To: Design
From: Engineering manager
Subject: Kick-off, delivery hexacopter with cargo box

A firm that rents aircraft by the month to restaurants and clinics wants an electric hexacopter that carries a closed box of meals or medicine across a city. Its customers' staff are not pilots, and they lift, push and store the aircraft all day. We plan 200 a year.

**The job**
- Payload 2.5 kg, box included. Goods measure up to 310 × 230 × 160 mm.
- It lands on a kiosk's flat plate, leaves the whole box there and takes off with nobody present. The kiosk's walls leave 1.5 m square clear. Its drawer takes a box of up to 420 × 300 × 250 mm.
- A new box may stand 10 mm out of place when it is loaded.
- Without power, the box must stay held at three times its weight.
- Twenty minutes in the air on a charge, at a mean draw of 1,200 W. The depots' chargers suit 12-cell, 44.4 V lithium packs.
- Staff change the energy supply by gloved hand, without tools, within a minute.

**Handling**
- Take-off mass at most 12 kg.
- Stowed without tools on a van shelf 1.6 m long, 0.9 m deep and 0.5 m high.
- It withstands a sideways push of 50 N at any motor.
- It lands level at 1 m/s without damage.

**Safety**
- With one rotor dead, it must still land under control at full load.
- If power or control fails altogether, it must reach the ground no faster than 10 m/s.

**Environment**
- −20 to 50 °C, in rain.

Materials, processes and suppliers are open. Please come back with a layout and a verdict on each point above, including any that you can't meet.

## Design

**What the rotors must lift**

My mass budget is 7.45 kg with the empty box. The metal frame and the large packs will probably exceed it: I estimate 9.2 kg with a box of 0.5 kg, still to be weighed. I therefore size for 9.2 − 0.5 + 2.5 = 11.2 kg at take-off, or 110 N. That is 18.3 N a rotor.

A three-bladed propeller 416 mm across gives 30 N at 6,500 rpm, where the motor delivers its peak of 0.7 N m. Torque follows thrust, so hover takes 0.7 × 18.3/30 = 0.427 N m, only 5% below the rated 0.45. The windings' heat in loaded hover at 50 °C must be measured. Six rotors give 180 N, 1.64 times the weight.

If one rotor dies, the opposite one idles to keep the balance. The other four carry 27.5 N each at 0.64 N m. That lies between rated and peak, too much to finish the route. With these directions of spin, the four also can't correct yaw apart from roll and pitch.

**Energy for twenty minutes**

Hover turns the rotors at about 5,080 rpm. Shaft power is 6 × 0.427 × 532 = 1,360 W, or about 1,600 W from the batteries at an assumed 85% efficiency. On the way back without the box, 8.7 kg takes about 1,100 W. The mean of such a trip is 1,350 W, the electronics add about 35 W, and twenty minutes use some 462 Wh.

A blocked kiosk plate sends the box home again, and then twenty minutes take (1,600 + 35) / 3 = 545 Wh. Two packs of 240 Wh would save 0.6 kg, but that flight would still need about 505 of their 480 Wh. Two of 300 Wh leave 55 Wh, or two minutes.

I therefore fit two 12-cell packs of 300 Wh. One large pack would hold as much, but its failure would end the flight in the air. Either of the two can feed a landing. They stand side by side over the centre and drop onto blind plugs. A catch turned through 40° frees each, and a webbing tab lifts it.

**A box that can be left behind**

A cargo bay inside the body would need doors and about 200 mm more body height. A winch would add a line that can snag. Since the aircraft lands anyway, the box hangs in the open between two legs, 34 mm above the plate. It drops, and the aircraft rises off it.

The folded-board box is 360 × 264 × 200 mm. Two nylon lugs stand out of its lid, and two square aluminium tubes under the lid carry the load to the side walls.

Hook-and-loop tape closes the box's floor and lid. If it opened in flight, the goods would fall on people, so two webbing straps with buckles go round the box and carry them too. At three times the box's weight, each of their four sides takes 18 N. Over the lid they pass 1 mm below the belly.

One servo turns a crank that pushes two stainless bolts outward through the lugs. A magnet would need current either to hold or to let go, and a single hook would let the box swing. Here the load acts square to the bolts, and the crank rests 5° past dead centre, so no power is needed. At three times its weight the box puts 37 N on each lug.

The bolts draw back 13.7 mm and clear the lugs by 1.3 mm. With friction of 0.3 at lug and guide, each resists with about 7 N. On a 9.5 mm crank, two need 0.14 N m against the servo's rated 1 N m.

The lugs are pointed, and funnels in the belly widen the slots by 9.4 mm a side, so a box 12 mm out still enters. Nose bars and tail loops lead it in, and four sponge pads steady its lid.

**Arms that fit the shelf**

Spread, the aircraft is 1.25 m long, too much for a 0.9 m shelf. Removable arms would put power connectors into untrained hands. Instead, the four corner arms swing toward the fixed side arms, the front ones by 35° and the rear ones by 55°. Even with the blades at any angle, the folded aircraft fits into 1.37 × 0.76 m.

Folded, a rear motor stands only 118 mm from the side motor. The rear propellers therefore sit above their arms and the side ones below. The blades are turned aside by hand before folding.

Each corner arm turns on trunnions in two 2 mm decks, 30 mm apart. A sprung taper pin locks it in either position and takes up the play. A 50 N push at 400 mm puts 950 N on the pin, 21 mm from the pivot. Pushed toward the slot that joins the two seats, it bears on (6.8 − 4.2) × 2 = 5.2 mm² of deck, at a mean 183 MPa. The 7075 deck yields near 500, but the taper at first touches only the seat's upper edge, which has to bed in.

The arm tubes are 25 × 1 mm 6061. A rotor's full thrust, taken as 32 N, at 340 mm from the sleeve gives 10.9 N m, or 25 MPa. Carbon tubes would save about 0.15 kg. I keep aluminium because a knock leaves a dent that staff can see, and because cross pins hold well in it.

**Touching down**

At 1 m/s the aircraft brings 5.6 J. Four hollow rubber bumpers, each of about 50 N/mm and 16 mm stroke, close by about 8 mm and pass on 400 N each. In the 18 × 1 mm crossbar that is 400 × 163 / 215 = 303 MPa, so crossbars and posts are 7075. Cast tees join them.

Nose first, two feet take about 590 N each, and a leg that gives way tips the aircraft with its propellers turning. A post with a 1 mm wall would reach 590 × 188 / 215 = 516 MPa, above its yield near 500. The posts therefore have a 1.5 mm wall, which brings them to 590 × 188 / 296 = 375 MPa.

The same 111 N m twists the leg bracket. Two prongs along its whole length, 9 × 11 mm each, would bend at more than 500 MPa, and 6061 yields near 275. So the bracket is forked only round the arm's wires and solid beyond them. Its thinnest part, the 9 mm head, then bears 111,000 / (0.29 × 44 × 9²) = 107 MPa in shear, of about 160.

**When everything fails**

A 2 m parachute lets 110 N down at about 8.5 m/s, taking a drag coefficient of 0.8. A coil spring throws it out. The spring presses with 142 N stowed and 79 N after 34 mm, which is 3.8 J. A bronze lever holds the piston's stem, and a second servo swings it away. At a friction of 0.5 that takes about 0.8 N m, within the servo's 1 N m.

The parachute controller has its own cell and cuts all six drives. The riser is tied to a post that stands in both decks.

**Making two hundred a year**

- **Decks and latch plate:** laser-cut 7075. Pivot and dowel holes are reamed in a jig, because they align the arms.
- **Roots, pods and brackets:** milled 6061.
- **Propellers:** moulded in glass-filled nylon, 1,200 a year in two hands.
- **Top shell, belly and battery cases:** moulded with 0.7° of draft. The shells are ASA, which stands sunlight.
- **Chin, throat, caps and canister:** sintered PA12, since their slots, snaps and undercuts would need many slides.
- **Bought:** stators and magnet rings, bearings, servos, cells, cameras, radar and receivers.

**Wires, assembly and service**

Each arm's supply pair and signal wires run inside the tube and down through the arm's root. On a corner arm they follow the pivot axis, so folding only twists them. The speed controller sits in the motor pod. Each arm has a 15 A fuse against a 13 A peak.

Root, tube and pod are threaded onto the harness before they are bonded and pinned. The arms then stand on the lower deck in a fixture, and the upper deck closes over them. Battery tray, parachute, electronics and latch follow, then front and top shells, legs, belly and propellers, and at the end batteries and box. The belly comes off alone for access to the latch and the power board.

**Verdict on each target**

- **Payload and goods:** met by calculation. The box has room for 351 × 256 × 183 mm.
- **Kiosk:** sizes met. The aircraft spans 1.26 m, and the box with its lugs, rivets and straps is 364 × 273 × 220 mm. Landing square to the walls and within 120 mm of the middle is to be tested.
- **Misplaced box:** met, 12 mm, but someone or something must lift the box 34 mm off the plate into the latch.
- **Holding without power:** the latch meets it: 37 N bends the bridge over each lug's eye at about 8 MPa, and PA12 bears over 40. The hook-and-loop tape that holds the box's floor and lid must be tested wet; if it opens, the two straps carry the goods.
- **Twenty minutes at 1,200 W:** a loaded flight out and an empty one back meet the time by calculation, with 462 of 600 Wh. A flight loaded both ways takes 545 Wh, too close to call on an assumed efficiency. Both are to be tested, with cold and aged packs too. The mean draw is missed: about 1,385 W on the first and 1,635 W on the second. Either about 1 kg and 2.2 kg come off, or the customer must be asked to allow more.
- **Chargers:** met, 12 cells and 44.4 V.
- **Battery change:** no tools needed; the minute is to be tested.
- **Take-off mass:** not shown. The estimated 11.2 kg is above my own budget and only 0.8 kg under the limit; all parts must be weighed before the first flight.
- **Shelf:** met, 1.37 × 0.76 × 0.42 m.
- **Sideways push:** to be tested. The mean pressure at the lock is 183 MPa, but the edge of the seat bears more.
- **Landing:** level, the crossbars reach 303 MPa, of about 500. Nose first, on two feet, the posts reach 375 MPa and the crossbars 590 × 163 / 215 = 447 MPa, of about 500. The cast tees pass the same loads on, and pin holes weaken the posts where they bend most. Until both are checked, neither landing is shown.
- **One rotor dead:** not shown. At an estimated 11.2 kg each of four rotors gives 27.5 of its 30 N, which leaves little for steering. Tilted rotors, or a control law that lets the aircraft turn as it lands, must be worked out; then control is to be tested.
- **Total failure:** about 8.5 m/s under the open canopy, to be tested by drops. A free fall passes 10 m/s after 5.1 m, so they must also find the least height for opening.
- **Rain and temperature:** to be tested.

I accept two more weak spots. A broken wire inside an arm means a new arm. Motors and propellers need balancing to G6.3 on a suitable machine. A third stays open: under the parachute the aircraft hangs nose down, as the anchor stands 72 mm behind the centre. A second riser to the nose must level it.

I won't release the model that follows for building until the cast tees and the posts' pin holes are checked for a landing on two feet.

design.py (build123d, millimetres) builds the pieces and their assembly, and ends with product, the parts list, where each made piece names the folder of its shop programs. Its other words: bodies: what moves as one, the first standing still; joins: how the copies of a body hold; joints: a tree, each at 0 in the pose drawn; stops: copies that meet at the end of a range; loops: pins that close a linkage; followers: pushed along until they touch; springs: their two ends; cables: drawn only; order: each copy with the way it comes from, and how far; show: about six seconds of the product at work; limbs: a latch, tab or flap that bends as part of its piece; carries: the load of its use; yearly: how many are made in a year; spec: the ratings, loads, sizes and flows of such a product; drives: what moves each axis; tools: tool points with their payload; balances: it walks, flies, swims or balances; harnesses: wires and cables with their ends, holds and runs, cut to length. Part 1 of 4:

FILE: design.py
"""Delivery hexacopter with a latched cargo box. +x is the nose, +y the aircraft's left, z = 0 the ground."""
import math
from bisect import bisect
from collections import namedtuple
from functools import cache
from itertools import accumulate, pairwise

from build123d import *


def pair(x, y):
    return [(x, y), (x, -y)]


def four(x, y, centre=0):
    return pair(centre + x, y) + pair(centre - x, y)


def polar(r, angle, centre=(0, 0)):
    return centre[0] + r * math.cos(math.radians(angle)), centre[1] + r * math.sin(math.radians(angle))


def ring(r, count, start=0):
    return [polar(r, start + 360 * k / count) for k in range(count)]


# ---------------------------------------------------------------- Sizes
UP, DOWN, AHEAD, ASTERN, PORT, STARBOARD = [0, 0, 1], [0, 0, -1], [1, 0, 0], [-1, 0, 0], [0, 1, 0], [0, -1, 0]
PITCH = {3: 0.5, 4: 0.7, 5: 0.8, 6: 0.75}
M3_CLEAR, M4_CLEAR, CLINCH_HOLE, INSERT_HOLE, PIN_D = 3.4, 4.5, 4.2, 4, 3
BOND = 0.1  # glue gap on a diameter
SQUEEZE = 0.5  # of silicone pads and rubber sleeves
FOAM_T, FOAM_FITTED = 3, 2.1  # sponge gaskets, free and squeezed

# Frame: two decks with the arm roots between them
ARM_Z, DECK_T, DECK_GAP, DECK_THREAD = 294, 2, 30, 8
FLOOR_Z, ROOF_Z = ARM_Z - DECK_GAP / 2, ARM_Z + DECK_GAP / 2
UNDER_Z, TOP_Z = FLOOR_Z - DECK_T, ROOF_Z + DECK_T
BAY_X, BAY_Y, BAY_FIT = 58.5, 64, (58.2, 63.7)
BULKHEAD_X, BULKHEAD_T, BULKHEAD_W, BULKHEAD_SCREW_Y, BULKHEAD_MID_Y = 62, 6, 112, 50, 8
RAIL_X, RAIL_Y, RAIL_MID_X = 48, 68, 9
LOWER_SCREWS = four(BULKHEAD_X, BULKHEAD_SCREW_Y) + four(RAIL_X, RAIL_Y)
UPPER_SCREWS = four(BULKHEAD_X, BULKHEAD_SCREW_Y) + four(BULKHEAD_X, BULKHEAD_MID_Y) + four(RAIL_MID_X, RAIL_Y)
DOWEL_AT, DOWEL_SEAT, DOWEL_HOLE = 34, 6, 3.05
LOWER_DOWELS, UPPER_DOWELS = four(BULKHEAD_X, DOWEL_AT) + four(DOWEL_AT, RAIL_Y), [(BULKHEAD_X, DOWEL_AT), (-BULKHEAD_X, -DOWEL_AT)]
NOSE_POSTS, FRONT_POSTS, REAR_POSTS, TAIL_POSTS = pair(158, 56), pair(92, 51), pair(-92, 51), pair(-126, 56)
POSTS, THROAT_POSTS = NOSE_POSTS + FRONT_POSTS + REAR_POSTS + TAIL_POSTS, pair(120, 56)
EYE_T, EYE_W, EYE_BACK, EYE_OUT, EYE_HIGH, EYE_HOLE = 1.5, 15, 4, 13.5, 11, 8

# Arms
PIVOT_X, PIVOT_Y, SPLAY = 70, 76, 30
LONG_REACH, SIDE_REACH = 400, 344
FRONT_FOLD, REAR_FOLD, TIE_Y = 35, 55, 58.5
TUBE_D, TUBE_WALL = 25, 1  # the tubes and decks are aluminium
SLEEVE_D, ROOT_BLOCK, ROOT_END, ROOT_PIN, ROOT_WAY, ROOT_WAY_END = 28, 25, 60, 44, 16, -3
TRUNNION_D, TRUNNION_BORE, TRUNNION_LEAD, BUSH_D, BUSH_PRESS, RUN_PLAY = 16, 12, 0.6, 19, 0.06, 0.1
KNUCKLE_D, KNUCKLE_W, KNUCKLE_WAY = 24, 31, 11
# Arm lock: a spring wedges a taper pin into the lower deck, spread or folded, and a fingertip pushes it out from below
LOCK_R, LOCK_ASIDE, LOCK_D, LOCK_SEAT, LOCK_NECK, LOCK_TRAVEL, LOCK_ROOF = 21, 28, 7, 6.8, 3.8, 3.2, 10
LOCK_NOSE, LOCK_BUTTON = (6.5, 2.7), (6.4, 26)
LOCK_HOLES = [polar(LOCK_R, side * LOCK_ASIDE) for side in (1, -1)]
Spring = namedtuple("Spring", "outer wire coils free fitted")
LOCK_SPRING = Spring(4.6, 0.6, 14, 24, 17.2)
Arm = namedtuple("Arm", "name x y heading reach upright spin fold blade")  # spin 1 is anticlockwise from above
ARMS = [Arm("front right", PIVOT_X, -PIVOT_Y, -SPLAY, LONG_REACH, False, 1, -FRONT_FOLD, 101),
        Arm("right", 0, -PIVOT_Y, -90, SIDE_REACH, False, -1, 0, 102),
        Arm("rear right", -PIVOT_X, -PIVOT_Y, SPLAY - 180, LONG_REACH, True, 1, REAR_FOLD, 100),
        Arm("rear left", -PIVOT_X, PIVOT_Y, 180 - SPLAY, LONG_REACH, True, -1, -REAR_FOLD, 72),
        Arm("left", 0, PIVOT_Y, 90, SIDE_REACH, False, 1, 0, 114),
        Arm("front left", PIVOT_X, PIVOT_Y, SPLAY, LONG_REACH, False, -1, FRONT_FOLD, 108)]

# Motor pod: z from the tube's axis toward the propeller, x outward
POD_D, POD_BORE, POD_RIM, POD_FACE, POD_FLOOR, POD_LEDGE = 52, 49, -12.6, 13, 11, 8
POD_NECK, POD_COLLAR, POD_SPIGOT, POD_PIN, POD_WAY = 29, 44, 72, 58, 19
LENS_W, LENS_H = 18, 5
BOARD_T, ESC_D, ESC_SCREWS, SPACER_H = 1.6, 47, pair(0, 18.5), 18
LEDGE_W, LEDGE_Y = 6, 15
LEAD_X, SUPPLY_X, LEAD_PITCH, LEAD_SLOT = 18.5, -16, 4.8, 5
LEADS = [(LEAD_X, k * LEAD_PITCH) for k in (1, 0, -1)]
HEAT_PAD_X, HEAT_PAD_W, HEAT_PAD_T, LEAD_D = 5.3, 27, POD_FLOOR - POD_LEDGE + SQUEEZE, 2
CAP_T, CAP_GASKET, CAP_GAP, DRAIN_D = 2, 1, 0.7, 2.5

# Outrunner: z from its mounting face
MOTOR_D, MOTOR_SCREWS, PILOT_D, PILOT_H, FLANGE_T = 47, ring(12.5, 4, 45), 16, 1.5, 4
SHAFT_D, BEARING_D, BEARING_W, BEARING_RING, BEARING_Z = 5, 13, 4, 7.6, (-PILOT_H, 14)  # 695 ball bearings
STATOR_D, STATOR_BORE, STATOR_Z, STATOR_H, COIL_HEAD, STATOR_SLOTS, MAGNETS = 41, 16, 6, 12, 1.4, 18, 24
TOWER_Z = STATOR_Z + STATOR_H
BELL_Z, BELL_LIP, BELL_TOP, SEAT_Z, YOKE_BORE = 20, 21.5, 23.5, 25, 44.6
BELL_VENTS, VENT_D = ring(16.5, 6, 30), 7
SPIGOT_D, SPIGOT_H, SHAFT_END, PRELOAD_T, CLIP_T, CLIP_GROOVE = 7, 4, -4.2, 0.5, 0.7, 4  # DIN 6799 groove
CLIP_Z = -PILOT_H - PRELOAD_T - CLIP_T - 0.05  # beyond the pilot, so that the clip goes on from the side

# Propeller. Blade rows: radius, leading edge, trailing edge, height of the leading edge, twist, rise of back, rise of face
HUB_D, HUB_H, HUB_SCREWS, HUB_HOLE, HUB_PLATE, BLADE_EDGE = 23, 8, ring(7, 3, 60), 3.2, 1, 0.8
BLADE = [(6, 7, -7, 0, 0, 1.8, 1.8), (17, 7, -7, 0.4, 3, 1.8, 1.7), (30, 8, -10, 1.6, 13, 2, 1.2), (46, 11, -18, 2.4, 20, 2.1, 0.5),
         (66, 13, -22, 2.5, 20, 2.1, 0.2), (92, 12.5, -19.5, 2.5, 15, 1.9, 0.1), (120, 10.5, -15, 2.5, 11.5, 1.6, 0.1),
         (150, 8, -11.5, 2.5, 9, 1.2, 0.1), (178, 5, -9.5, 2.5, 8, 0.9, 0.1), (196, 2, -9, 2.4, 7, 0.7, 0.1), (208, -3, -9, 2, 6.5, 0.4, 0.1)]

# Aerials
MAST_NECK, MAST_D, MAST_FLOOR, MAST_H, RADOME_D, RADOME_TOP, RECEIVER_D = 26, 45, 14, 19, 39, 50, 30
Snap = namedtuple("Snap", "bore thick top high long barb")  # a spigot slit into four arms, whose barbs reach so far past the bore
SNAP_ROOT, SNAP_SLIT, SNAP_PLAY, BARB_W = 10, 0.8, 0.2, 4
RADOME_SNAP = Snap(41, 1.8, MAST_H - SNAP_SLIT, 3.8, 15, 0.5)  # pulls off with about 18 N
ROD_AT, ROD_BASE, ROD_TIP, ROD_HOLE = 74, 24, 123, 6
WHIP_DROP, WHIP_LENGTH, WHIP_D, WHIP_CLIP, STUB_D = 29, 120, 8, 106, 22

# Body. Rows: x, half width, height from the rim, fullness. Ends: depth, and what the rounding takes from side and height
RIM_Z, WALL, SEAM, DRAFT, SKIN_SECTIONS = 316, 1.8, 0.3, 0.7, 36
TAPER = math.tan(math.radians(DRAFT))
BOSS_D, BOSS_WELL, BOSS_FLOOR, COAMING_Z, SWITCH_PAD, SWITCH_PANEL = 10, 6.8, 3, 327, 20, 2
COVER = ((-198, 63, 20, 3), (-150, 71, 21, 3.5), (-110, 78, 22, 4), (0, 78, 22, 4), (90, 78, 23, 4), (140, 77, 28, 4.2), (170, 71, 31, 4.5), (209, 66, 31, 4.5))
COVER_ENDS = ((36, 44, 9), (20, 20, 9))
HUMP, HUMP_ENDS, HUMP_Z = ((88, 50, 40, 2.6), (165, 55, 44, 3), (205, 53, 42, 3)), ((48, 26, 28), (24, 22, 24)), 322
HULL = ((-181, 62, 57, 4), (-140, 71, 69, 4), (-110, 76, 79, 4), (0, 76, 79, 4), (85, 76, 79, 4), (140, 76, 57, 4.5), (170, 71, 54, 4.5), (209, 66, 53, 4.5))
HULL_ENDS = ((22, 36, 8), (20, 20, 12))
CHIN_SEAM = [(158, 320), (157, 288), (150, 277), (133, 270), (132, 230)]
VISOR_W, VISOR_H, VISOR_T, VISOR_Z, NOSE_X = 84, 24, 2, 302, HULL[-1][0]
EYES_Y, EYES_Z, EYES_D, EYES_DEEP, PANE_X = 47, 332, 12, 25, 206.4
CHIN_PORTS = [(167, 295), (184, 295)]
BLISTER_D, BLISTER_Z = 25, 256
BELLY_X = 104  # behind this seam the belly comes off alone, for the latch and the power board

# Batteries
PACK, PACK_Y, PACK_Z, PACK_WALL, PACK_LID = (115, 62, 114), 32, FLOOR_Z + 3, 1.5, 6
CELLS_X, CELLS_Y, CELLS_TOP, CELL_PAD = 54, 26, 109.5, 1
LABEL_X, LABEL_Z, DIMPLES = 11, (93, 102), [(-18, 97), (0, 93), (18, 97)]
PLUG_X, PLUG_PITCH, PLUG_DATA, PLUG, PLUG_FLOAT = -24, 11, 3.3, (21, 10, 19), 0.3  # keyed XT90 (2+2) blind plug
PLUG_HOLE, DATA_HOLE = 5, 1
TRAY_Z, TRAY_WALL, TRAY_PLAY, SPOUT_D, SPOUT_Z, SPOUTS = COAMING_Z - FOAM_FITTED, 1, 0.25, 6, 241, pair(-20, 53)
TAB, TAB_RIVETS = (72, 30, 1), pair(PLUG_X, 7)
CATCH_X, CATCH_Y, CATCH_Z, CATCH_T, CATCH_LONG, CATCH_SWING, CATCH_PEG, CATCH_PAD = 33, 70, 338.5, 5.4, 19, 40, 9, 4.2
PEG_D = 3.6  # stops the catch at both ends
DETENT_R, DETENT_ANGLE, DETENT, DETENT_BALL, DETENT_HOLE = 14, 9, (4, 5), 3, 2.4  # holds the catch shut or open against 7 N
DETENTS, DETENT_TRAVEL = pair(*polar(DETENT_R, DETENT_ANGLE, (CATCH_X, CATCH_Y))), 0.8

# Legs
FOOT_X, FOOT_Y, FOOT_H, BAR_Z, LEG_D, LEG_WALL, FITTING_D = 188, 188, 91, 53, 18, 1, 22
POST_LEAN, POST_START, POST_TOP, POST_WALL, BAR_END, FOOT_PIN, TEE_PIN = 3.5, 10, 185, 1.5, 11, 25, 26
TEE_LONG, BRANCH, BLEND, BLEND_H, FITTING_BORE = 50, 36, 10, 22, LEG_D + 0.2
BUMPER_D, BUMPER_TOP, BUMPER_BORE, BUMPER_FLOOR, PAD_D, PAD_H, PAD_STEM = 24, 30, 16, 7, 17, 3, 6
BUMPER_STROKE = 16  # the hollow rubber below the foot's spigot is the landing spring, about 50 N/mm
BRACKET_W, BRACKET_GAP, BRACKET_T, BRACKET_HEAD, ROOT_FOOT = 44, 26, 12, 9, 8
BRACKET_BOLTS, SOCKET_BOLTS = pair(6, 17.5) + pair(18, 17.5), pair(0, 17)
SOCKET_D, SOCKET_H, SOCKET_FLANGE, SOCKET_LUG, SOCKET_SCREW_Z, SOCKET_THREAD = 23, 28, 8, 24, -16, 9.5
POST_SCREW_LONG, POST_SCREW_TIP = 30, 3.1  # it passes the near wall of the post and presses the far one into the socket
LOOP_WIRE, LOOP_Y, LOOP_R, LOOP_IN, LOOP_OUT = 1.5, 16.5, 5, 6, 7

# Cargo box and its guides
BOX, BOX_Z, BOX_T, BOX_FLAP, BOX_RIVETS, RIVET_HOLE = (360, 264, 200), 35, 1.5, 30, [(-116, z) for z in (36, 108, 180)], 4.1
TAPE, PEEL_TAB = (200, 20, 0.6), (40, 12)  # each half of a hook-and-loop fastener
LID_Z = BOX_Z + BOX[2] - BOX_T - 2 * TAPE[2]
SPAR, SPAR_WALL, SPAR_LONG, SPAR_X = 8, 1, 250, 75  # two square tubes carry the lid
STRAP_X, STRAP_W, STRAP_T, STRAP_R, BUCKLE, BUCKLE_Z = 100, 25, 1, 2.5, (30, 8), (70, 130)  # two straps hold the box if its tape opens
STEADY_D, STEADY_T, STEADY_Z, STEADIES = 12, 6, LID_Z + 5, four(SPAR_X, 50)  # sponge pads press on the lid over its spars
BAR_Y, BAR_T, BAR_THREAD, BAR_SCREWS = 52, 8, 10, (172, 183)
NOSE_BAR = [(168, UNDER_Z), (168, 254), (222, 165), (233, 171), (187, 254), (187, UNDER_Z)]
GUIDE_WIRE, GUIDE_Y, GUIDE_W, GUIDE_BEND, GUIDE_MOUTH = 3, 52, 22, 5, 250
TAIL_GUIDE = [(-146, 270), (-146, 244), (-174, 244), (-196, 214)]

# Camera pod
CAMERA_X, CAMERA_Z, CAMERA_BASE, CAMERA_LENS, CAMERA_POSTS = 257, 196, 52, 18, four(58, 13.6) + four(27, 13.6)
CAMERA_TOP, CAMERA_ENDS = ((-69, 19, 12, 4), (-30, 18, 12, 4), (0, 17, 12, 4), (30, 18, 12, 4), (69, 19, 12, 4)), ((11, 11, 5), (11, 11, 5))
CAMERA_LOW = tuple((*row[:2], deep, row[3]) for row, deep in zip(CAMERA_TOP, (16, 13, 11, 13, 16)))
STALK_Y, STALK_T, STALK_WAY, STALK_FOOT, STALK_Z = 20, 8, 5, (178, 196), CAMERA_Z + 12.5
STALK_SCREWS, POD_SCREW_Y, STALK_PATH = pair(189, 8), 8, [(176, 270), (256, 204)]

# Cargo latch
SERVO_HOLES, HORN_TOP, CRANK_R = pair(-14, 5) + pair(34, 5), 11.9, 9.5  # standard servo, holes 48 x 10
LINK_L, LINK_T, LINK_PIN, OVER_CENTRE, LATCH_SWING = 28, 2, 4, 5, 112
PLATE_Z, PLATE_T, LUG_X, LUG_T, LUG_W, LUG_TOP, LUG_TIP = 257, 3, 66, 7, 16, 253.5, (2, 8, 4)
HORN_Z = PLATE_Z - HORN_TOP
BOLT_D, BOLT_FLAT, BOLT_HEEL, BOLT_STEP, BOLT_TIP, BOLT_THROW = 6, 1.5, 4, 6, 37.5, 14
SWITCH_LONG, SWITCH_TRAVEL = 12, 1
BOLT_Z = HORN_Z + BOLT_FLAT
CRANK_PIN = polar(CRANK_R, -OVER_CENTRE)
LINK_LEAN = math.degrees(math.asin(-CRANK_PIN[1] / LINK_L))
BOLT_X = polar(LINK_L, LINK_LEAN, CRANK_PIN)[0]
GUIDE, GUIDE_SCREW_Y, GUIDE_SLOT, GUIDE_CHEEK, GUIDE_SEAT, GUIDE_LEAD = (36, 40, 13), 15.5, (8, 20), 7, 8, 2
FUNNEL_Z, FUNNEL_TOP = LID_Z + 1, PLATE_Z - PLATE_T - GUIDE[2] - 0.3  # with the pointed lugs it catches a box that comes 12 mm aside

# Parachute
CHUTE_X, CAN_D, CAN_H, CAN_FLOOR, LID_D, LID_H = -128, 92, 62, 2, 96, 6
LID_SNAP = Snap(CAN_D - 2 * WALL, 2, -2.5, 4, 16.5, 0.6)  # lets go at about 23 N
SEAL_Z = FLOOR_Z + CAN_H - FOAM_FITTED
RISER_D, ANCHOR_X, ANCHOR_D, ANCHOR_FOOT, ANCHOR_H, ANCHOR_EYE, ANCHOR_EYE_Z, ANCHOR_THREAD, ANCHOR_SEAT = 3, -72, 10, 12, 71, 4, 65.5, 10, 16
CAN_SCREWS = [polar(38, a) for a in (0, 100, -100)]
EJECTOR_SPRING, STROKE = Spring(44, 2.6, 3.5, 98, 22), 34  # 142 N stowed and 79 N at the stop: 3.8 J throw the canopy at 5.5 m/s
PISTON_Z, STOP_Z, CROWN_T, CROWN_SOCKET = 5, 10, 4, 5
# The sear is a lever under the lower deck; the servo's crank pin runs in its slot, from dead centre to dead centre.
SEAR_R, SEAR_REACH, SEAR_T, SEAR_SERVO_Z, SEAR_SERVO_TURN = 15, 35, 1.5, 263, 120
SEAR_X, SEAR_Z, RELEASE_Z = CHUTE_X - SEAR_R, UNDER_Z - 0.1 - SEAR_T, SEAR_SERVO_Z + HORN_TOP
RELEASE_X, SEAR_LEAN = SEAR_X + SEAR_REACH, math.degrees(math.asin(CRANK_R / SEAR_REACH))
RELEASE_PIN, RELEASE_SWING = polar(CRANK_R, 90 + SEAR_LEAN, (RELEASE_X, 0)), math.floor(180 - 2 * SEAR_LEAN)
SEAR_POSTS = [polar(y, SEAR_SERVO_TURN + 90, polar(x, SEAR_SERVO_TURN, (RELEASE_X, 0))) for x, y in SERVO_HOLES]
STEM_D, STEM_NECK, STEM_TAIL, STEM_THREAD, STEM_TOP = 8, 4, 24, 9, FLOOR_Z + CAN_FLOOR + EJECTOR_SPRING.fitted - SEAR_Z

# Electronics
POWER_BOARD, POWER_Z, POWER_SCREWS, POWER_WINDOW = (112, 92), 273, four(26, 41.5), (-12, 32, 11.5)
PILOT_NETS = ["+5V_A", "+5V_B", "GND", "GND", *(f"M{n}" for n in range(1, 7)), "TELEMETRY", "CAN_H", "CAN_L", "LATCH", "VOLTAGE"]
COMPUTER_NETS = ["+12V"] * 3 + [None] + ["GND"] * 3
PILOT_X, PILOT_BOARD, PILOT_SCREWS, DAMPER_H = 84, (34, 88), four(12, 39.5), 8
COMPUTER_X, COMPUTER_Z, COMPUTER_SCREWS, CHIP_H = 148, 285, four(24, 40), 7
SOCKET = (4.8, 10, 4.8)  # JST GH; by name, the middle of each and the way that it opens
COMPUTER_SOCKETS = {"pilot": ((-14, -32, 4), UP), "fan": ((0, -32, 4), UP), "front camera": ((0, 32, 4), UP),
                    "supply": ((-24, -25, -2.4), DOWN), "modem": ((-24, 12, -2.4), DOWN), "landing camera": ((-8, STALK_Y, -2.4), AHEAD)}
SINK, SINK_BASE, SINK_SCREWS, FAN_SCREWS, FAN_H = (44, 44, 14), 3, [(-17, 0), (17, 0)], four(16, 16), 10  # 40 mm fan, holes 32
MODEM_X, SWITCH_AT, TRIGGER_X = 85, (-74, -36), -160
MODEM, TRIGGER = (28, 44, 10), (22, 36, 9)
MOUNT_X, MOUNT_T, MOUNT_W, MOUNT_H, MOUNT_FOOT, SENSOR_SCREW_Y = 178, 2, 48, 59, 18, 18
WING_X, WING_Y, WING_LOW, WING_TOP = 153, (46, 62), 35, 48  # two wings brace the sensor mount on the nose standoffs


# ---------------------------------------------------------------- Features, used inside BuildPart
CUT = Mode.SUBTRACT


def rod(d, start, end, at=((0, 0),), axis="z", mode=Mode.ADD):
    """Cylinders along an axis from start to end; at holds their other two coordinates."""
    k = "xyz".index(axis)
    with Locations([(*p[:k], (start + end) / 2, *p[k:]) for p in at]):
        Cylinder(d / 2, abs(end - start), rotation=[(0, 90, 0), (90, 0, 0), (0, 0, 0)][k], mode=mode)


def bore(d, start, end, at=((0, 0),), axis="z"):
    rod(d, start, end, at, axis, CUT)


def tapped(size, start, end, at, axis="z"):
    """Blind threads, with the tap drill three pitches deeper."""
    bore(size, start, end, at, axis)
    bore(size - PITCH[size], end, end + math.copysign(3 * PITCH[size], end - start), at, axis)


def boss(d, start, end, at, mode=Mode.ADD):
    """Drafted cylinders, of diameter d at their narrow start."""
    with Locations([(*p, (start + end) / 2) for p in at]):
        Cone(d / 2, d / 2 + abs(end - start) * TAPER, abs(end - start), rotation=(0 if end > start else 180, 0, 0), mode=mode)


def block(xs, ys, zs, r=0, mode=Mode.ADD, draft=0):
    """A block between limits, with upright corners of radius r; one number stands for plus and minus. Draft narrows it toward the second height."""
    xs, ys, zs = (v if isinstance(v, tuple) else (-v, v) for v in (xs, ys, zs))
    with BuildSketch(Plane((sum(xs) / 2, sum(ys) / 2, zs[0]), (1, 0, 0), (0, 0, zs[1] - zs[0]))) as plan:
        Rectangle(abs(xs[1] - xs[0]), abs(ys[1] - ys[0]))
        if r:
            fillet(plan.vertices(), r)
    extrude(plan.sketch, abs(zs[1] - zs[0]), taper=draft, mode=mode)


def outline(points, plane=Plane.XY, r=0):
    """A closed sketch through corners of radius r."""
    area = sum(a[0] * b[1] - a[1] * b[0] for a, b in pairwise([*points, points[0]]))
    with BuildSketch(plane) as shape:
        Polygon(*(points if area > 0 else points[::-1]), align=None)
        if r:
            fillet(shape.vertices(), r)
    return shape.sketch


def turned(profile, mode=Mode.ADD):
    """A closed profile of (diameter, z), revolved about Z."""
    revolve(outline([(d / 2, z) for d, z in profile], Plane.XZ), Axis.Z, mode=mode)


def mirrored(half):
    return half + [(x, -y) for x, y in half[::-1]]


def folded(path, t, plane):
    """The section of a sheet along its middle line, bent to an inner radius of one thickness."""
    with BuildSketch(plane) as strip:
        with BuildLine():
            middle = FilletPolyline(*path, radius=1.5 * t)
            offset(middle, t / 2, side=Side.BOTH)
        make_face()
        for end, before in ((path[0], path[1]), (path[-1], path[-2])):
            with Locations(Vector(end) + (Vector(end) - Vector(before)).normalized() * t / 2):
                Rectangle(t, t, mode=CUT)
    return strip.sketch


def sector(profile, start, span):
    """A closed profile of (radius, z), revolved about Z from the angle start."""
    return Solid.revolve(outline(profile, Plane.XZ).face(), span, Axis.Z).rotate(Axis.Z, start)


def barb_profile(snap, spare=0.0):
    """Both ramps stand at 45 degrees; spare deepens it along the upper one."""
    r, z, out, back = snap.bore / 2, snap.top - snap.high / 2 + snap.barb + 0.2, snap.barb + spare, SNAP_PLAY + 0.1
    return [(r - back, z + back), (r + out, z - out), (r + out, z - out - 0.4), (r - back, z - 2 * out - 0.4 - back)]


def snap_arms(snap):
    r, low, turn = snap.bore / 2, snap.top - snap.high, math.degrees(2 / snap.bore)
    inside, tip = r - snap.thick - 1, SNAP_ROOT + snap.long * turn
    over, end = ([(inside, z), (r, z), (r, snap.top + SNAP_SLIT), (inside, snap.top + SNAP_SLIT)] for z in (snap.top, low))
    slits = [sector(over, SNAP_ROOT, snap.long * turn), sector(end, tip, 3 * SNAP_SLIT * turn)]
    barb = sector(barb_profile(snap), tip - BARB_W * turn, BARB_W * turn)
    with PolarLocations(0, 4):
        add(slits, mode=CUT)
        add(barb)


def snap_groove(snap, z=0):
    turned([(2 * r, z + high) for r, high in barb_profile(snap, 0.15)], CUT)


def coil(spring):
    return washer(spring.outer - 2 * spring.wire, spring.outer, spring.fitted)  # the room that its coils take


def wire_form(path, d, r):
    """Round wire along corners that are bent to radius r."""
    with BuildPart() as form:
        with BuildLine() as line:
            FilletPolyline(*path, radius=r)
        with BuildSketch(Plane(path[0], z_dir=Vector(path[1]) - Vector(path[0]))):
            Circle(d / 2)
        sweep(path=line.wire())
    return form.part


# ---------------------------------------------------------------- Lofted skins
def skin_rows(rows, wall, ends):
    """The rows moved in by wall, with both ends rounded off, at even steps along the outline."""
    def slope(k, i):
        a, b = rows[max(k - 1, 0)], rows[min(k + 1, len(rows) - 1)]
        return math.hypot(1, (b[i] - a[i]) / (b[0] - a[0]))

    rows = [(x, half - wall * slope(k, 1), high - wall * slope(k, 2), n) for k, (x, half, high, n) in enumerate(rows)]
    for way, (depth, side, top) in zip((1, -1), ends):
        (x, half, high, n), *rest = rows[::way]
        turns = [math.radians(a) for a in range(15, 91, 15)]
        end = [(x + way * (wall + (depth - wall) * (math.cos(turns[0]) - math.cos(t))), half - (side - wall) * (1 - math.sin(t)),
                high - (top - wall) * (1 - math.sin(t)), n) for t in turns]
        rows = (end + rest)[::way]
    steps = [math.dist(a[:3], b[:3]) for a, b in pairwise(rows)]
    rates = [[(v - u) / h for u, v in zip(a, b)] for (a, b), h in zip(pairwise(rows), steps)]
    slopes = [rates[0], *([2 * p * q / (p + q) if p * q > 0 else 0 for p, q in zip(a, b)] for a, b in pairwise(rates)), rates[-1]]
    run = [0, *accumulate(steps)]
    for i in range(SKIN_SECTIONS):
        s = run[-1] * i / (SKIN_SECTIONS - 1)
        k = min(bisect(run, s), len(steps)) - 1
        t, h = (s - run[k]) / steps[k], steps[k]
        yield [(1 - t) ** 2 * ((1 + 2 * t) * a + t * h * p) + t * t * ((3 - 2 * t) * b + (t - 1) * h * q)
               for a, b, p, q in zip(rows[k], rows[k + 1], slopes[k], slopes[k + 1])]


def skin_section(x, half, high, n, base, lean):
    """Half a superellipse across X with drafted sides, standing on the height base (hanging from it if high is negative)."""
    turns = [k * math.pi / 400 for k in range(1, 400)]
    shares = [(math.copysign(abs(math.cos(t)) ** (2 / n), math.cos(t)), math.sin(t) ** (2 / n)) for t in turns]
    fine = [Vector(x + lean * abs(high) * v, (half - TAPER * abs(high) * v) * u, base + high * v) for u, v in shares]
    fine = [Vector(x, half, base), *fine, Vector(x, -half, base)]
    run = [0, *accumulate((b - a).length for a, b in pairwise(fine))]
    spots = [(bisect(run, s := run[-1] * k / 16) - 1, s) for k in range(1, 16)]
    points = [fine[0], *(fine[i] + (fine[i + 1] - fine[i]) * ((s - run[i]) / (run[i + 1] - run[i])) for i, s in spots), fine[-1]]
    tangents = [Vector(end * lean, -TAPER, math.copysign(1, high) * end) * (run[-1] / 16) for end in (1, -1)]
    return Wire([Edge.make_spline(points, tangents, parameters=list(range(17)), scale=False), Edge.make_line(fine[-1], fine[0])])


@cache
def skin(rows, ends, side, wall=0.0, base=RIM_Z):
    """A smooth body above (side 1) or below (-1) base; with wall, the room inside it, which is open at base."""
    past, tail, nose = 1 if wall else 0, rows[0][0], rows[-1][0]
    return Solid.make_loft([skin_section(x, half, side * (high + past), n, base - side * past, TAPER * (nose + tail - 2 * x) / (nose - tail))
                            for x, half, high, n in skin_rows(rows, wall, ends)])


# ---------------------------------------------------------------- Frame
FOLDING = [arm for arm in ARMS if arm.fold]
FIXED = [arm for arm in ARMS if not arm.fold]


def lock_angles(arm):
    """Where the lock pin stands about the pivot, spread and folded."""
    spread = arm.heading + math.copysign(LOCK_ASIDE, arm.fold)
    return spread, spread + arm.fold


LOCK_SEATS = [polar(LOCK_R, angle, (arm.x, arm.y)) for arm in FOLDING for angle in lock_angles(arm)]


def lower_deck_blank():
    with BuildPart() as deck:
        with BuildSketch():
            add(outline(mirrored([(-172, 20), (-160, 46), (-138, 62), (-110, 68), (-70, 72), (70, 72), (140, 68), (175, 61), (189, 56), (197, 34)]), r=4))
            RectangleRounded(BRACKET_W, 2 * (PIVOT_Y + ROOT_BLOCK), 4)
            for arm in FOLDING:
                centre, angles = (arm.x, arm.y), sorted(lock_angles(arm))
                with Locations(centre):
                    Circle(14)
                add(outline([polar(14, angles[0] - 70, centre), polar(7, angles[0] - 70, polar(LOCK_R, angles[0], centre)),
                             polar(LOCK_R + 3, sum(angles) / 2, centre),
                             polar(7, angles[1] + 70, polar(LOCK_R, angles[1], centre)), polar(14, angles[1] + 70, centre)]))
                SlotArc(Edge.make_circle(LOCK_R, Plane(centre), *angles), 14.2)
                SlotArc(Edge.make_circle(LOCK_R, Plane(centre), *angles), LOCK_NECK + 0.4, mode=CUT)
        extrude(amount=DECK_T)
        bore(SPOUT_D + 0.3, 0, DECK_T, SPOUTS)
        bore(TRUNNION_BORE + 2, 0, DECK_T, pair(0, PIVOT_Y))
        bore(M3_CLEAR, 0, DECK_T, LOWER_SCREWS + STALK_SCREWS + [p for x in BAR_SCREWS for p in pair(x, BAR_Y)])
        bore(M4_CLEAR, 0, DECK_T, [p for out, x in BRACKET_BOLTS for p in pair(x, PIVOT_Y + out)] + [(ANCHOR_X, 0)])
        bore(CLINCH_HOLE, 0, DECK_T, POSTS + THROAT_POSTS + POWER_SCREWS + SEAR_POSTS + four(LUG_X, GUIDE_SCREW_Y)
             + [(COMPUTER_X + x, y) for x, y in COMPUTER_SCREWS])
        bore(M3_CLEAR, 0, DECK_T, [(CHUTE_X + x, y) for x, y in CAN_SCREWS])
        bore(STEM_D + 1, 0, DECK_T, [(CHUTE_X, 0)])
        for side in (1, -1):  # windows for plugs, cables and lightness
            block((-48, -6), (side * 8, side * 38), (0, DECK_T), 4, CUT)
            block((6, 48), (side * 8, side * 36), (0, DECK_T), 4, CUT)
            block((70, 98), (side * 24, side * 44), (0, DECK_T), 5, CUT)
            block((-88, -69), (side * 24, side * 45), (0, DECK_T), 5, CUT)
        for x, y in four(PIVOT_X - 4, TIE_Y) + four(PIVOT_X + 4, TIE_Y):  # bridges for cable ties
            block((x - 1.2, x + 1.2), (y - 2, y + 2), (0, DECK_T), 0.8, CUT)
        block((104, 174), 34, (0, DECK_T), 6, CUT)
    return deck.part


def make_lower_deck():
    with BuildPart() as deck:
        add(lower_deck_blank())
        bore(BUSH_D, 0, DECK_T, four(PIVOT_X, PIVOT_Y))
        bore(LOCK_SEAT, 0, DECK_T, LOCK_SEATS)
        bore(DOWEL_HOLE, 0, DECK_T, LOWER_DOWELS)
        bore(3, 0, DECK_T, [(SEAR_X, 0)])
    return deck.part


def make_upper_deck():
    with BuildPart() as deck:
        extrude(outline(mirrored([(-100, 58), (-80, 73), (80, 73), (102, 58)]), r=5), DECK_T)
        rod(28, 0, DECK_T, four(PIVOT_X, PIVOT_Y))
        bore(BUSH_D, 0, DECK_T, four(PIVOT_X, PIVOT_Y))
        block(*BAY_FIT, (0, DECK_T), 5, CUT)
        block((74, 94), 30, (0, DECK_T), 5, CUT)
        bore(CAN_D + 2, 0, DECK_T, [(CHUTE_X, 0)])
        bore(M3_CLEAR, 0, DECK_T, UPPER_SCREWS + four(RAIL_X, RAIL_Y) + [(PILOT_X + x, y) for x, y in PILOT_SCREWS])
        bore(3.2, 0, DECK_T, FRONT_POSTS + REAR_POSTS)
        bore(DOWEL_HOLE, 0, DECK_T, UPPER_DOWELS)
        bore(14, 0, DECK_T, [SWITCH_AT])
        bore(ANCHOR_D + 0.2, 0, DECK_T, [(ANCHOR_X, 0)])
    return deck.part


BULKHEAD_THREADS = [(-1, BULKHEAD_SCREW_Y), (1, BULKHEAD_SCREW_Y), (1, BULKHEAD_MID_Y)]  # the middle pair takes the parachute's pull
BULKHEAD_DOWELS = [(-1, DOWEL_AT), (-1, -DOWEL_AT), (1, DOWEL_AT)]


def make_bulkhead():
    with BuildPart() as wall:
        block(BULKHEAD_W / 2, DECK_GAP / 2, BULKHEAD_T / 2)
        for x in (-29, 29):
            block((x - 15, x + 15), DECK_GAP / 2 - DOWEL_SEAT, BULKHEAD_T, 6, CUT)
        for side, x in BULKHEAD_THREADS:
            tapped(3, side * DECK_GAP / 2, side * (DECK_GAP / 2 - DECK_THREAD), [(x, 0), (-x, 0)], "y")
        for side, x in BULKHEAD_DOWELS:
            bore(PIN_D, 0, side * DECK_GAP / 2, [(x, 0)], "y")
    return wall.part


def tube_socket(floor, way_d):
    """The sleeve of an arm root along +x, and the wire way that turns down through its floor."""
    rod(SLEEVE_D - 0.2, ROOT_BLOCK, ROOT_END, axis="x")
    bore(TUBE_D + BOND, ROOT_BLOCK, ROOT_END, axis="x")
    with Locations((ROOT_END - 0.2, 0, 0)):
        Cone((TUBE_D + BOND) / 2, (TUBE_D + BOND) / 2 + 0.4, 0.4, rotation=(0, 90, 0), mode=CUT)
    bore(way_d, ROOT_WAY_END, ROOT_BLOCK, [(0, (way_d - ROOT_WAY) / 2)], "x")
    bore(TRUNNION_BORE, floor, 0)
    bore(PIN_D, -SLEEVE_D, SLEEVE_D, [(ROOT_PIN, 0)], "y")


def make_folding_root():
    """One root serves either side: the lock pin takes the outboard one of its two holes."""
    ends, d, lead = DECK_GAP / 2 + DECK_T, TRUNNION_D - RUN_PLAY, TRUNNION_LEAD
    with BuildPart() as root:
        with BuildSketch():
            Circle(KNUCKLE_D / 2)
            add(outline(mirrored([polar(KNUCKLE_D / 2, 102), (ROOT_BLOCK - 10, KNUCKLE_W / 2), (ROOT_BLOCK, KNUCKLE_W / 2)])))
        extrude(amount=SLEEVE_D / 2, both=True)
        turned([(0, -ends), (d - 2 * lead, -ends), (d, lead - ends), (d, ends - lead), (d - 2 * lead, ends), (0, ends)])
        tube_socket(-ends, KNUCKLE_WAY)
        bore(LOCK_D, -ends, LOCK_ROOF - 0.5, LOCK_HOLES)
        bore(LOCK_D - 0.2, -ends, LOCK_ROOF, LOCK_HOLES)
    return root.part


def make_side_root():
    half, back, rail = DECK_GAP / 2, BAY_Y + 0.5 - PIVOT_Y, RAIL_Y - PIVOT_Y
    with BuildPart() as root:
        for wide, top in ((SLEEVE_D / 2, half), (BRACKET_W / 2, ROOT_FOOT - half)):
            with BuildSketch(Plane.XY.offset(-half)) as plan:
                add(outline(mirrored([(back, RAIL_X + 3.5), (rail + 3.5, RAIL_X + 3.5), (rail + 3.5, wide), (ROOT_BLOCK, wide)])))
                fillet([v for v in plan.vertices() if v.X < 0 and abs(v.Y) < RAIL_X], 6.5)
            extrude(amount=top + half)
        tube_socket(-half, ROOT_WAY)
        bore(PIN_D, -half, DOWEL_SEAT + 1 - half, pair(rail, DOWEL_AT))
        bore(4, -half, ROOT_FOOT - half, BRACKET_BOLTS)
        tapped(3, half, half - DECK_THREAD, pair(rail, RAIL_X) + pair(rail, RAIL_MID_X))
        tapped(3, -half, DECK_THREAD - half, pair(rail, RAIL_X))
    return root.part


BUSH_FLANGE = (DECK_GAP - SLEEVE_D) / 2 - 0.05
BUSH_OUT = [(BUSH_D - 0.6, DECK_T), (BUSH_D + BUSH_PRESS, DECK_T - 0.3), (BUSH_D + BUSH_PRESS, 0), (KNUCKLE_D, 0), (KNUCKLE_D, -BUSH_FLANGE)]


def make_pivot_bush():
    with BuildPart() as bush:
        turned([(TRUNNION_D, DECK_T), *BUSH_OUT, (TRUNNION_D, -BUSH_FLANGE)])
    return bush.part


LOCK_TOP, LOCK_FLOOR = (DECK_GAP / 2 + LOCK_ROOF - below for below in (LOCK_TRAVEL, LOCK_SPRING.fitted))
LOCK_SHANK, LOCK_BORE, LOCK_GROOVE = LOCK_D - 0.04, 5, 3
LOCK_TAPER = LOCK_NOSE[1] * (LOCK_SHANK - LOCK_SEAT) / (LOCK_SEAT - LOCK_NOSE[0])
LOCK_UPPER = [(LOCK_SHANK - 1, LOCK_TOP), (LOCK_SHANK, LOCK_TOP - 0.5), (LOCK_SHANK, LOCK_TAPER)]
LOCK_LOWER = [(LOCK_BUTTON[0] - 1, -LOCK_BUTTON[1]), (LOCK_BUTTON[0], 0.5 - LOCK_BUTTON[1]), (LOCK_BUTTON[0], -LOCK_NOSE[1] - LOCK_GROOVE),
              (LOCK_NOSE[0], -LOCK_NOSE[1])]


def make_lock_pin():
    """z = 0 on the lower deck. Pushed up, its neck runs in the deck's slot."""
    neck = [(LOCK_NECK, z) for _, z in LOCK_LOWER[2:]]
    with BuildPart() as pin:
        turned([(0, -LOCK_BUTTON[1]), *LOCK_LOWER[:3], *neck, LOCK_LOWER[3], *LOCK_UPPER[::-1], (0, LOCK_TOP)])
        bore(LOCK_BORE, LOCK_FLOOR, LOCK_TOP)
    return pin.part


def make_lock_spring():
    return coil(LOCK_SPRING)


def tube_length(reach):
    return reach - ROOT_BLOCK - POD_COLLAR


def tube_pins(reach):
    return [ROOT_PIN - ROOT_BLOCK, reach - ROOT_BLOCK - POD_PIN]


def make_corner_tube(reach=LONG_REACH):
    with BuildPart() as tube:
        rod(TUBE_D, 0, tube_length(reach), axis="x")
        bore(TUBE_D - 2 * TUBE_WALL, 0, tube_length(reach), axis="x")
        bore(PIN_D, -TUBE_D, TUBE_D, [(x, 0) for x in tube_pins(reach)], "y")
    return tube.part


def make_side_tube():
    with BuildPart() as tube:
        add(make_corner_tube(SIDE_REACH))
        bore(ROD_HOLE, 0, TUBE_D, [(ROD_AT - ROOT_BLOCK, 0)])  # the aerial's lead; turned down on the left arm, it drains
    return tube.part


def make_lifting_eye():
    with BuildPart() as eye:
        extrude(folded([(-EYE_BACK, EYE_T / 2), (EYE_OUT - EYE_T / 2, EYE_T / 2), (EYE_OUT - EYE_T / 2, EYE_HIGH)], EYE_T, Plane.XZ), EYE_W / 2, both=True)
        rod(EYE_W, EYE_OUT - EYE_T, EYE_OUT, [(0, EYE_HIGH)], "x")
        bore(EYE_HOLE, EYE_OUT - EYE_T, EYE_OUT, [(0, EYE_HIGH)], "x")
        bore(M3_CLEAR, 0, EYE_T)
    return eye.part


# ---------------------------------------------------------------- Rotor drive
def lead_slot():
    with BuildSketch() as slot, Locations((LEAD_X, 0)):
        SlotCenterToCenter(2 * LEAD_PITCH, LEAD_SLOT, rotation=90)
    return slot.sketch


def make_motor_pod():
    spigot = TUBE_D - 2 * TUBE_WALL - BOND
    with BuildPart() as pod:
        with BuildSketch(Plane.XY.offset(POD_RIM)) as plan:
            Circle(POD_D / 2)
            Rectangle(POD_NECK, TUBE_D + 0.2, align=(Align.MAX, Align.CENTER))
            fillet(plan.vertices().filter_by_position(Axis.X, -POD_D / 2, -POD_D / 4), 6.5)
        extrude(amount=POD_FACE - POD_RIM)
        rod(TUBE_D, -POD_COLLAR, -POD_NECK, axis="x")
        rod(spigot, -POD_SPIGOT, -POD_COLLAR, axis="x")
        chamfer(pod.edges().sort_by(Axis.X)[0], 0.4)
        bore(POD_BORE, POD_RIM, POD_LEDGE)
        with BuildSketch(Plane.XY.offset(POD_LEDGE)) as well:  # leaves two ledges, which touch the speed controller only round its screws
            Circle(POD_BORE / 2)
            with PolarLocations(LEDGE_Y, 2, 90):
                Rectangle(POD_D / 2, LEDGE_W, align=(Align.MIN, Align.CENTER), mode=CUT)
            fillet([v for v in well.vertices() if abs(v.Y) > LEDGE_Y + 1], 6.5)
        extrude(amount=POD_FLOOR - POD_LEDGE, mode=CUT)
        bore(POD_WAY, -POD_SPIGOT, -POD_BORE / 2 + 3, axis="x")
        bore(PILOT_D, POD_FLOOR, POD_FACE)
        bore(M3_CLEAR, POD_FLOOR, POD_FACE, MOTOR_SCREWS)
        extrude(lead_slot(), POD_FACE, mode=CUT)
        bore(3, POD_LEDGE, POD_FACE, ESC_SCREWS)
        bore(PIN_D, -TUBE_D, TUBE_D, [(-POD_PIN, 0)], "y")
        block((POD_D / 4, POD_D), LENS_W / 2, (POD_RIM, POD_RIM + LENS_H), mode=CUT)
    return pod.part


TOWER_D = STATOR_BORE - 0.04
BASE_TOP = [(TOWER_D - 0.6, TOWER_Z), (TOWER_D, TOWER_Z - 0.3), (TOWER_D, STATOR_Z), (19, STATOR_Z), (19, FLANGE_T), (MOTOR_D - 1, FLANGE_T),
            (MOTOR_D, FLANGE_T - 0.5), (MOTOR_D, 0)]
BASE_UNDER = [(PILOT_D - 0.65, -PILOT_H), (PILOT_D - 0.05, 0.3 - PILOT_H), (PILOT_D - 0.05, 0), (MOTOR_D, 0)]
BASE_WAY, BEARING_SEAT = 11, BEARING_D + 0.02  # bonded, since a press fit in aluminium lets go when hot
UPPER_SEAT = [(BEARING_D + 0.6, TOWER_Z), (BEARING_SEAT, TOWER_Z - 0.3), (BEARING_SEAT, BEARING_Z[1]), (BASE_WAY, BEARING_Z[1])]
LOWER_SEAT = [(BEARING_D + 0.6, -PILOT_H), (BEARING_SEAT, 0.3 - PILOT_H), (BEARING_SEAT, BEARING_W - PILOT_H), (BASE_WAY, BEARING_W - PILOT_H)]


def make_motor_base():
    with BuildPart() as base:
        turned(BASE_TOP + BASE_UNDER[-2::-1] + LOWER_SEAT + UPPER_SEAT[::-1])
        bore(3, 0, FLANGE_T, MOTOR_SCREWS)
        extrude(lead_slot(), FLANGE_T, mode=CUT)
    return base.part


BELL_UNDER = [(7.4, TOWER_Z), (7.4, BELL_Z), (YOKE_BORE - 0.65, BELL_Z), (YOKE_BORE - 0.05, BELL_Z + 0.3), (YOKE_BORE - 0.05, BELL_LIP),
              (MOTOR_D, BELL_LIP), (MOTOR_D, BELL_TOP - 1)]
BELL_OVER = [(HUB_D, SEAT_Z), (HUB_D, BELL_TOP), (MOTOR_D - 2, BELL_TOP), (MOTOR_D, BELL_TOP - 1)]


def make_motor_bell():
    with BuildPart() as bell:
        turned([(SHAFT_D, TOWER_Z), *BELL_UNDER, *BELL_OVER[-2::-1], (SHAFT_D + 0.8, SEAT_Z), (SHAFT_D, SEAT_Z - 0.4)])
        bore(VENT_D, BELL_Z, BELL_TOP, BELL_VENTS)
        bore(3, BELL_Z, SEAT_Z, HUB_SCREWS)
    return bell.part


JOURNAL_D, BELL_SEAT_D = SHAFT_D - 0.02, SHAFT_D + 0.02  # the wave washer preloads the bearings while their retaining compound cures
SHAFT_GROUND = [(JOURNAL_D, SHAFT_END + 0.3), (JOURNAL_D, TOWER_Z), (BELL_SEAT_D, TOWER_Z + 0.5), (BELL_SEAT_D, SEAT_Z)]
SHAFT_OUT = [(SHAFT_D - 0.6, SHAFT_END), *SHAFT_GROUND, (SPIGOT_D - 0.05, SEAT_Z), (SPIGOT_D - 0.05, SEAT_Z + SPIGOT_H)]


def make_motor_shaft():
    with BuildPart() as shaft:
        turned([(0, SHAFT_END), *SHAFT_OUT, (0, SEAT_Z + SPIGOT_H)])
        turned([(CLIP_GROOVE, CLIP_Z), (6, CLIP_Z), (6, CLIP_Z + CLIP_T + 0.05), (CLIP_GROOVE, CLIP_Z + CLIP_T + 0.05)], CUT)
    return shaft.part


def make_stator():
    with BuildPart() as stator:
        with BuildSketch(Plane.XY.offset(STATOR_Z)):
            Circle(STATOR_D / 2)
            with PolarLocations(STATOR_D / 2 - 3, STATOR_SLOTS, 180 / STATOR_SLOTS):
                Rectangle(7, 1, mode=CUT)
            Circle(STATOR_BORE / 2, mode=CUT)
        extrude(amount=STATOR_H)
        with BuildSketch(Plane.XY.offset(STATOR_Z - COIL_HEAD)):
            with PolarLocations(STATOR_D / 2 - 3.5, STATOR_SLOTS):
                Rectangle(5, 3.8)
        extrude(amount=STATOR_H + 2 * COIL_HEAD)
    return stator.part


def make_magnet_ring():
    with BuildPart() as rotor:
        rod(MOTOR_D, FLANGE_T + 0.6, BELL_LIP)
        bore(YOKE_BORE, 0, BELL_LIP)
        with BuildSketch(Plane.XY.offset(STATOR_Z)):
            with PolarLocations(STATOR_D / 2 + 1.3, MAGNETS):
                Rectangle(2, 4.4)
        extrude(amount=STATOR_H)
    return rotor.part


def chord(row, hand=1):
    """Leading and trailing point of a blade row."""
    r, lead, trail, high, twist = row[:5]
    return Vector(r, hand * lead, high), Vector(r, hand * trail, high - (lead - trail) * math.tan(math.radians(twist)))


def blade_section(row, hand):
    lead, trail = chord(row, hand)
    back, face = ([lead + (trail - lead) * along + Vector(0, 0, way * (BLADE_EDGE / 2 + rise * share))
                   for along, share in ((0, 0), (0.12, 0.7), (0.35, 1), (0.68, 0.65), (1, 0))] for way, rise in ((1, row[5]), (-1, row[6])))
    return Wire([Edge.make_spline(back, parameters=[0, 1, 2, 3, 4]), Edge.make_line(back[-1], face[-1]),
                 Edge.make_spline(face[::-1], parameters=[0, 1, 2, 3, 4]), Edge.make_line(face[0], back[0])])


def propeller_blank(hand):
    """Hub and three blades; hand 1 lifts when it turns anticlockwise. The hub seats on either face."""
    with BuildPart() as blank:
        Cylinder(HUB_D / 2, HUB_H, rotation=(0, 0, 180))
        with PolarLocations(0, 3):
            add(Solid.make_loft([blade_section(row, hand) for row in BLADE]))
        bore(HUB_HOLE, -HUB_H, HUB_H, HUB_SCREWS)
        for side in (1, -1):  # cored between the screws
            with BuildSketch(Plane.XY.offset(side * HUB_H / 2)), PolarLocations(0, 3):
                SlotArc(Edge.make_circle(7.3, Plane.XY, -18, 18), 4.6)
            extrude(amount=-side * 2.6, mode=CUT)
    return blank.part


def make_propeller_ccw(hand=1):
    with BuildPart() as propeller:
        add(propeller_blank(hand))
        bore(SPIGOT_D, -HUB_H, HUB_H)
    return propeller.part


def make_propeller_cw():
    return make_propeller_ccw(-1)


def make_hub_plate():
    with BuildPart() as plate:
        rod(HUB_D, 0, HUB_PLATE)
        bore(HUB_HOLE, 0, HUB_PLATE, HUB_SCREWS)
    return plate.part


def make_lamp_lens():
    with BuildPart() as lens:
        with BuildSketch():
            Circle(POD_D / 2 + 0.6)
            Circle(POD_D / 2 - 2.9, mode=CUT)
            Rectangle(POD_D, LENS_W - 0.2, align=(Align.MIN, Align.CENTER), mode=Mode.INTERSECT)
        extrude(amount=LENS_H)
    return lens.part


def make_heat_pad():
    """It also seals the slot of the motor leads, which pass through it."""
    with BuildPart() as pad:
        block((HEAT_PAD_X, POD_D), HEAT_PAD_W / 2, (0, HEAT_PAD_T), 2)
        rod(ESC_D + 0.6, 0, HEAT_PAD_T, mode=Mode.INTERSECT)
        for x, y in MOTOR_SCREWS:
            block((-POD_D, x + 2.9), (y - math.copysign(2.9, y), math.copysign(POD_D, y)), (0, HEAT_PAD_T), 2.9, CUT)
        bore(LEAD_D, 0, HEAT_PAD_T, LEADS)
    return pad.part


def make_cap_gasket():
    return washer(POD_BORE - 0.4, POD_D, CAP_GASKET)


def make_pod_cap():
    """z = 0 on the pod's rim, +z outward."""
    seat, spigot = POD_RIM - (POD_LEDGE - BOARD_T - SPACER_H), POD_BORE - 0.4
    with BuildPart() as cap:
        turned([(0, CAP_T), (POD_D, CAP_T), (POD_D, CAP_GAP), (spigot, CAP_GAP), (spigot, -1.5), (spigot - 0.8, -2), (spigot - 3, -2), (spigot - 3, 0), (0, 0)])
        fillet(cap.edges().filter_by(GeomType.CIRCLE).sort_by(Axis.Z)[-1], 0.8)
        block((POD_D / 4, POD_D), LENS_W / 2 + 0.5, (-3, 0), mode=CUT)
        rod(7, seat, 0, ESC_SCREWS)
        bore(M3_CLEAR, seat, CAP_T, ESC_SCREWS)
    return cap.part


def make_drain_cap():
    """For a pod whose cap hangs underneath"""
    with BuildPart() as cap:
        add(make_pod_cap())
        bore(DRAIN_D, 0, CAP_T)
    return cap.part


def make_receiver_mast():
    with BuildPart() as mast:
        add(make_pod_cap())
        turned([(0, CAP_T), (MAST_NECK, CAP_T), (MAST_NECK, 9), (MAST_D - 4, 11), (MAST_D, MAST_FLOOR), (MAST_D, MAST_H),
                (RADOME_SNAP.bore, MAST_H), (RADOME_SNAP.bore, MAST_FLOOR), (0, MAST_FLOOR)])
        snap_groove(RADOME_SNAP)
        bore(MAST_NECK - 4, 0, MAST_FLOOR)
        bore(6, CAP_T, MAST_H, ESC_SCREWS)  # the driver's way
    return mast.part

def make_radome():
    spigot, end = RADOME_SNAP.bore - 2 * SNAP_PLAY, RADOME_SNAP.top - RADOME_SNAP.high
    inside = spigot - 2 * RADOME_SNAP.thick
    with BuildPart() as dome:
        turned([(0, RADOME_TOP), (RADOME_D, RADOME_TOP), (RADOME_D, 28), (MAST_D, 25), (MAST_D, MAST_H), (spigot, MAST_H),
                (spigot, end + 0.5), (spigot - 0.6, end), (inside, end), (inside, 25), (RADOME_D - 3, 27),
                (RADOME_D - 3, RADOME_TOP - 2), (0, RADOME_TOP - 2)])
        fillet(dome.edges().filter_by(GeomType.CIRCLE).sort_by(Axis.Z)[-1], 2.5)
        snap_arms(RADOME_SNAP)
    return dome.part


def make_aerial_cap():
    axis = WHIP_DROP + POD_RIM
    with BuildPart() as cap:
        add(make_pod_cap())
        rod(STUB_D, CAP_T, axis + 7.5)
        fillet(cap.edges().sort_by(Axis.Z)[-1], 2)
        rod(11, -STUB_D / 2 - 2, 0, [(0, axis)], "x")
        bore(STUB_D - 4, 0, axis + 5.5)
        bore(DRAIN_D, 0, axis + 7.5)
        bore(6.5, -STUB_D, 0, [(0, axis)], "x")  # the aerial's 1/4-inch stud is bonded in
    return cap.part


def make_aerial_saddle():
    with BuildPart() as saddle:
        rod(TUBE_D + 5, -8, 8, axis="x")
        rod(14, 0, ROD_BASE)
        bore(TUBE_D + 0.3, -8, 8, axis="x")
        bore(6.5, 0, ROD_BASE)  # the aerial's 1/4-inch stud is bonded in
    return saddle.part


def make_aerial_clip():
    with BuildPart() as clip:
        rod(TUBE_D + 4, -4, 4, axis="x")
        rod(WHIP_D + 4, -4, 4, [(0, -WHIP_DROP)], "x")
        block(4, 3, (-WHIP_DROP, 0))
        block(4, 3, (0, TUBE_D / 2 + 5))
        bore(TUBE_D + 0.3, -4, 4, axis="x")
        bore(WHIP_D + 0.4, -4, 4, [(0, -WHIP_DROP)], "x")
    return clip.part


# ---------------------------------------------------------------- Shells
# A moulded shell is its outside, less the room that the core forms, less what the slides form.
COVER_SEATS = [(*p, TOP_Z) for p in NOSE_POSTS + FRONT_POSTS + REAR_POSTS] + [(*p, ROOF_Z) for p in TAIL_POSTS]
HULL_SEATS = [(*p, UNDER_Z) for p in THROAT_POSTS + POSTS]
GUIDE_SOCKETS = [(TAIL_GUIDE[0][0], side * GUIDE_Y + y) for side in (1, -1) for y in (GUIDE_W / 2, -GUIDE_W / 2)]


def screw_bosses(seats, way):
    """Leaves a boss in the room from each seat to the skin; way is 1 if the skin lies above."""
    for x, y, z in seats:
        boss(BOSS_D, z, z + way * 60, [(x, y)], CUT)
        rod(M3_CLEAR, z, z + way * BOSS_FLOOR, [(x, y)])


def screw_wells(seats, way):
    for x, y, z in seats:
        boss(BOSS_WELL, z + way * BOSS_FLOOR, z + way * 60, [(x, y)], CUT)


def cover_outside():
    with BuildPart() as shell:
        add(skin(COVER, COVER_ENDS, 1))
        add(skin(HUMP, HUMP_ENDS, 1, base=HUMP_Z))
        block(BAY_X + 2.4, BAY_Y + 2.4, (COAMING_Z, CATCH_Z), 7, draft=DRAFT)
        for side in (1, -1):
            block((CATCH_X - 6, CATCH_X + CATCH_LONG + 1), (side * (BAY_Y - 4), side * (CATCH_Y + 5.5)), (COAMING_Z - 2, CATCH_Z), 3, draft=DRAFT)
        rod(PEG_D, CATCH_Z, CATCH_Z + 2.5, pair(CATCH_X + CATCH_PEG, CATCH_Y))
        boss(SWITCH_PAD, CATCH_Z, COAMING_Z, [SWITCH_AT])
        boss(LID_D, SEAL_Z, COAMING_Z, [(CHUTE_X, 0)])
        block((CHUTE_X, ANCHOR_X + ANCHOR_SEAT / 2), ANCHOR_SEAT / 2, (COAMING_Z, SEAL_Z), 7, draft=DRAFT)
        for x, y, z in COVER_SEATS:
            boss(BOSS_D, z, RIM_Z, [(x, y)])
        screw_wells(COVER_SEATS, 1)
        block(BAY_X + 0.2, BAY_Y + 0.2, (CATCH_Z + 2, COAMING_Z), 5, CUT, DRAFT)
        bore(6.2, COAMING_Z, CATCH_Z, [SWITCH_AT])
        bore(ANCHOR_D + 0.8, COAMING_Z, CATCH_Z + 2, [(ANCHOR_X, 0)])
        bore(DETENT[0] - 0.1, CATCH_Z - DETENT[1], CATCH_Z, DETENTS)
        bore(CAN_D + 0.8, COAMING_Z, CATCH_Z + 2, [(CHUTE_X, 0)])
        bore(INSERT_HOLE, CATCH_Z - CATCH_PAD, CATCH_Z, pair(CATCH_X, CATCH_Y))
    return shell.part


def cover_room():
    with BuildPart() as room:
        add(skin(COVER, COVER_ENDS, 1, WALL))
        add(skin(HUMP, HUMP_ENDS, 1, WALL, HUMP_Z))
        boss(SWITCH_PAD - 2 * WALL, CATCH_Z - SWITCH_PANEL, COAMING_Z, [SWITCH_AT])
        for side in (1, -1):
            for start, left in ((-4, CATCH_PAD), (4.5, WALL)):
                block((CATCH_X + start, CATCH_X + CATCH_LONG - 0.8), (side * (BAY_Y - 4), side * (CATCH_Y + 3.7)), (RIM_Z, CATCH_Z - left), 1.5, draft=DRAFT)
        block(BAY_X + 2, BAY_Y + 2, (CATCH_Z + 2, COAMING_Z), 7, CUT, DRAFT)
        boss(DETENT[0] + 3, CATCH_Z - DETENT[1] - 1.5, CATCH_Z, DETENTS, CUT)
        screw_bosses(COVER_SEATS, 1)
    return room.part


def cover_slides():
    with BuildPart() as nose:
        rod(EYES_D + 1, NOSE_X - 15, NOSE_X + 20, [(EYES_Y, EYES_Z), (-EYES_Y, EYES_Z)], "x")
    with BuildPart() as tail:  # air outlet
        for side in (1, -1):
            block((COVER[0][0] - 20, HULL[0][0] + 4), (side * 2, side * 70), (RIM_Z + 4, RIM_Z + 8))
    return {"+X": nose.part, "-X": tail.part}


def make_top_shell():
    with BuildPart() as shell:
        add(cover_outside())
        for hollow in (cover_room(), *cover_slides().values()):
            add(hollow, mode=CUT)
    return shell.part
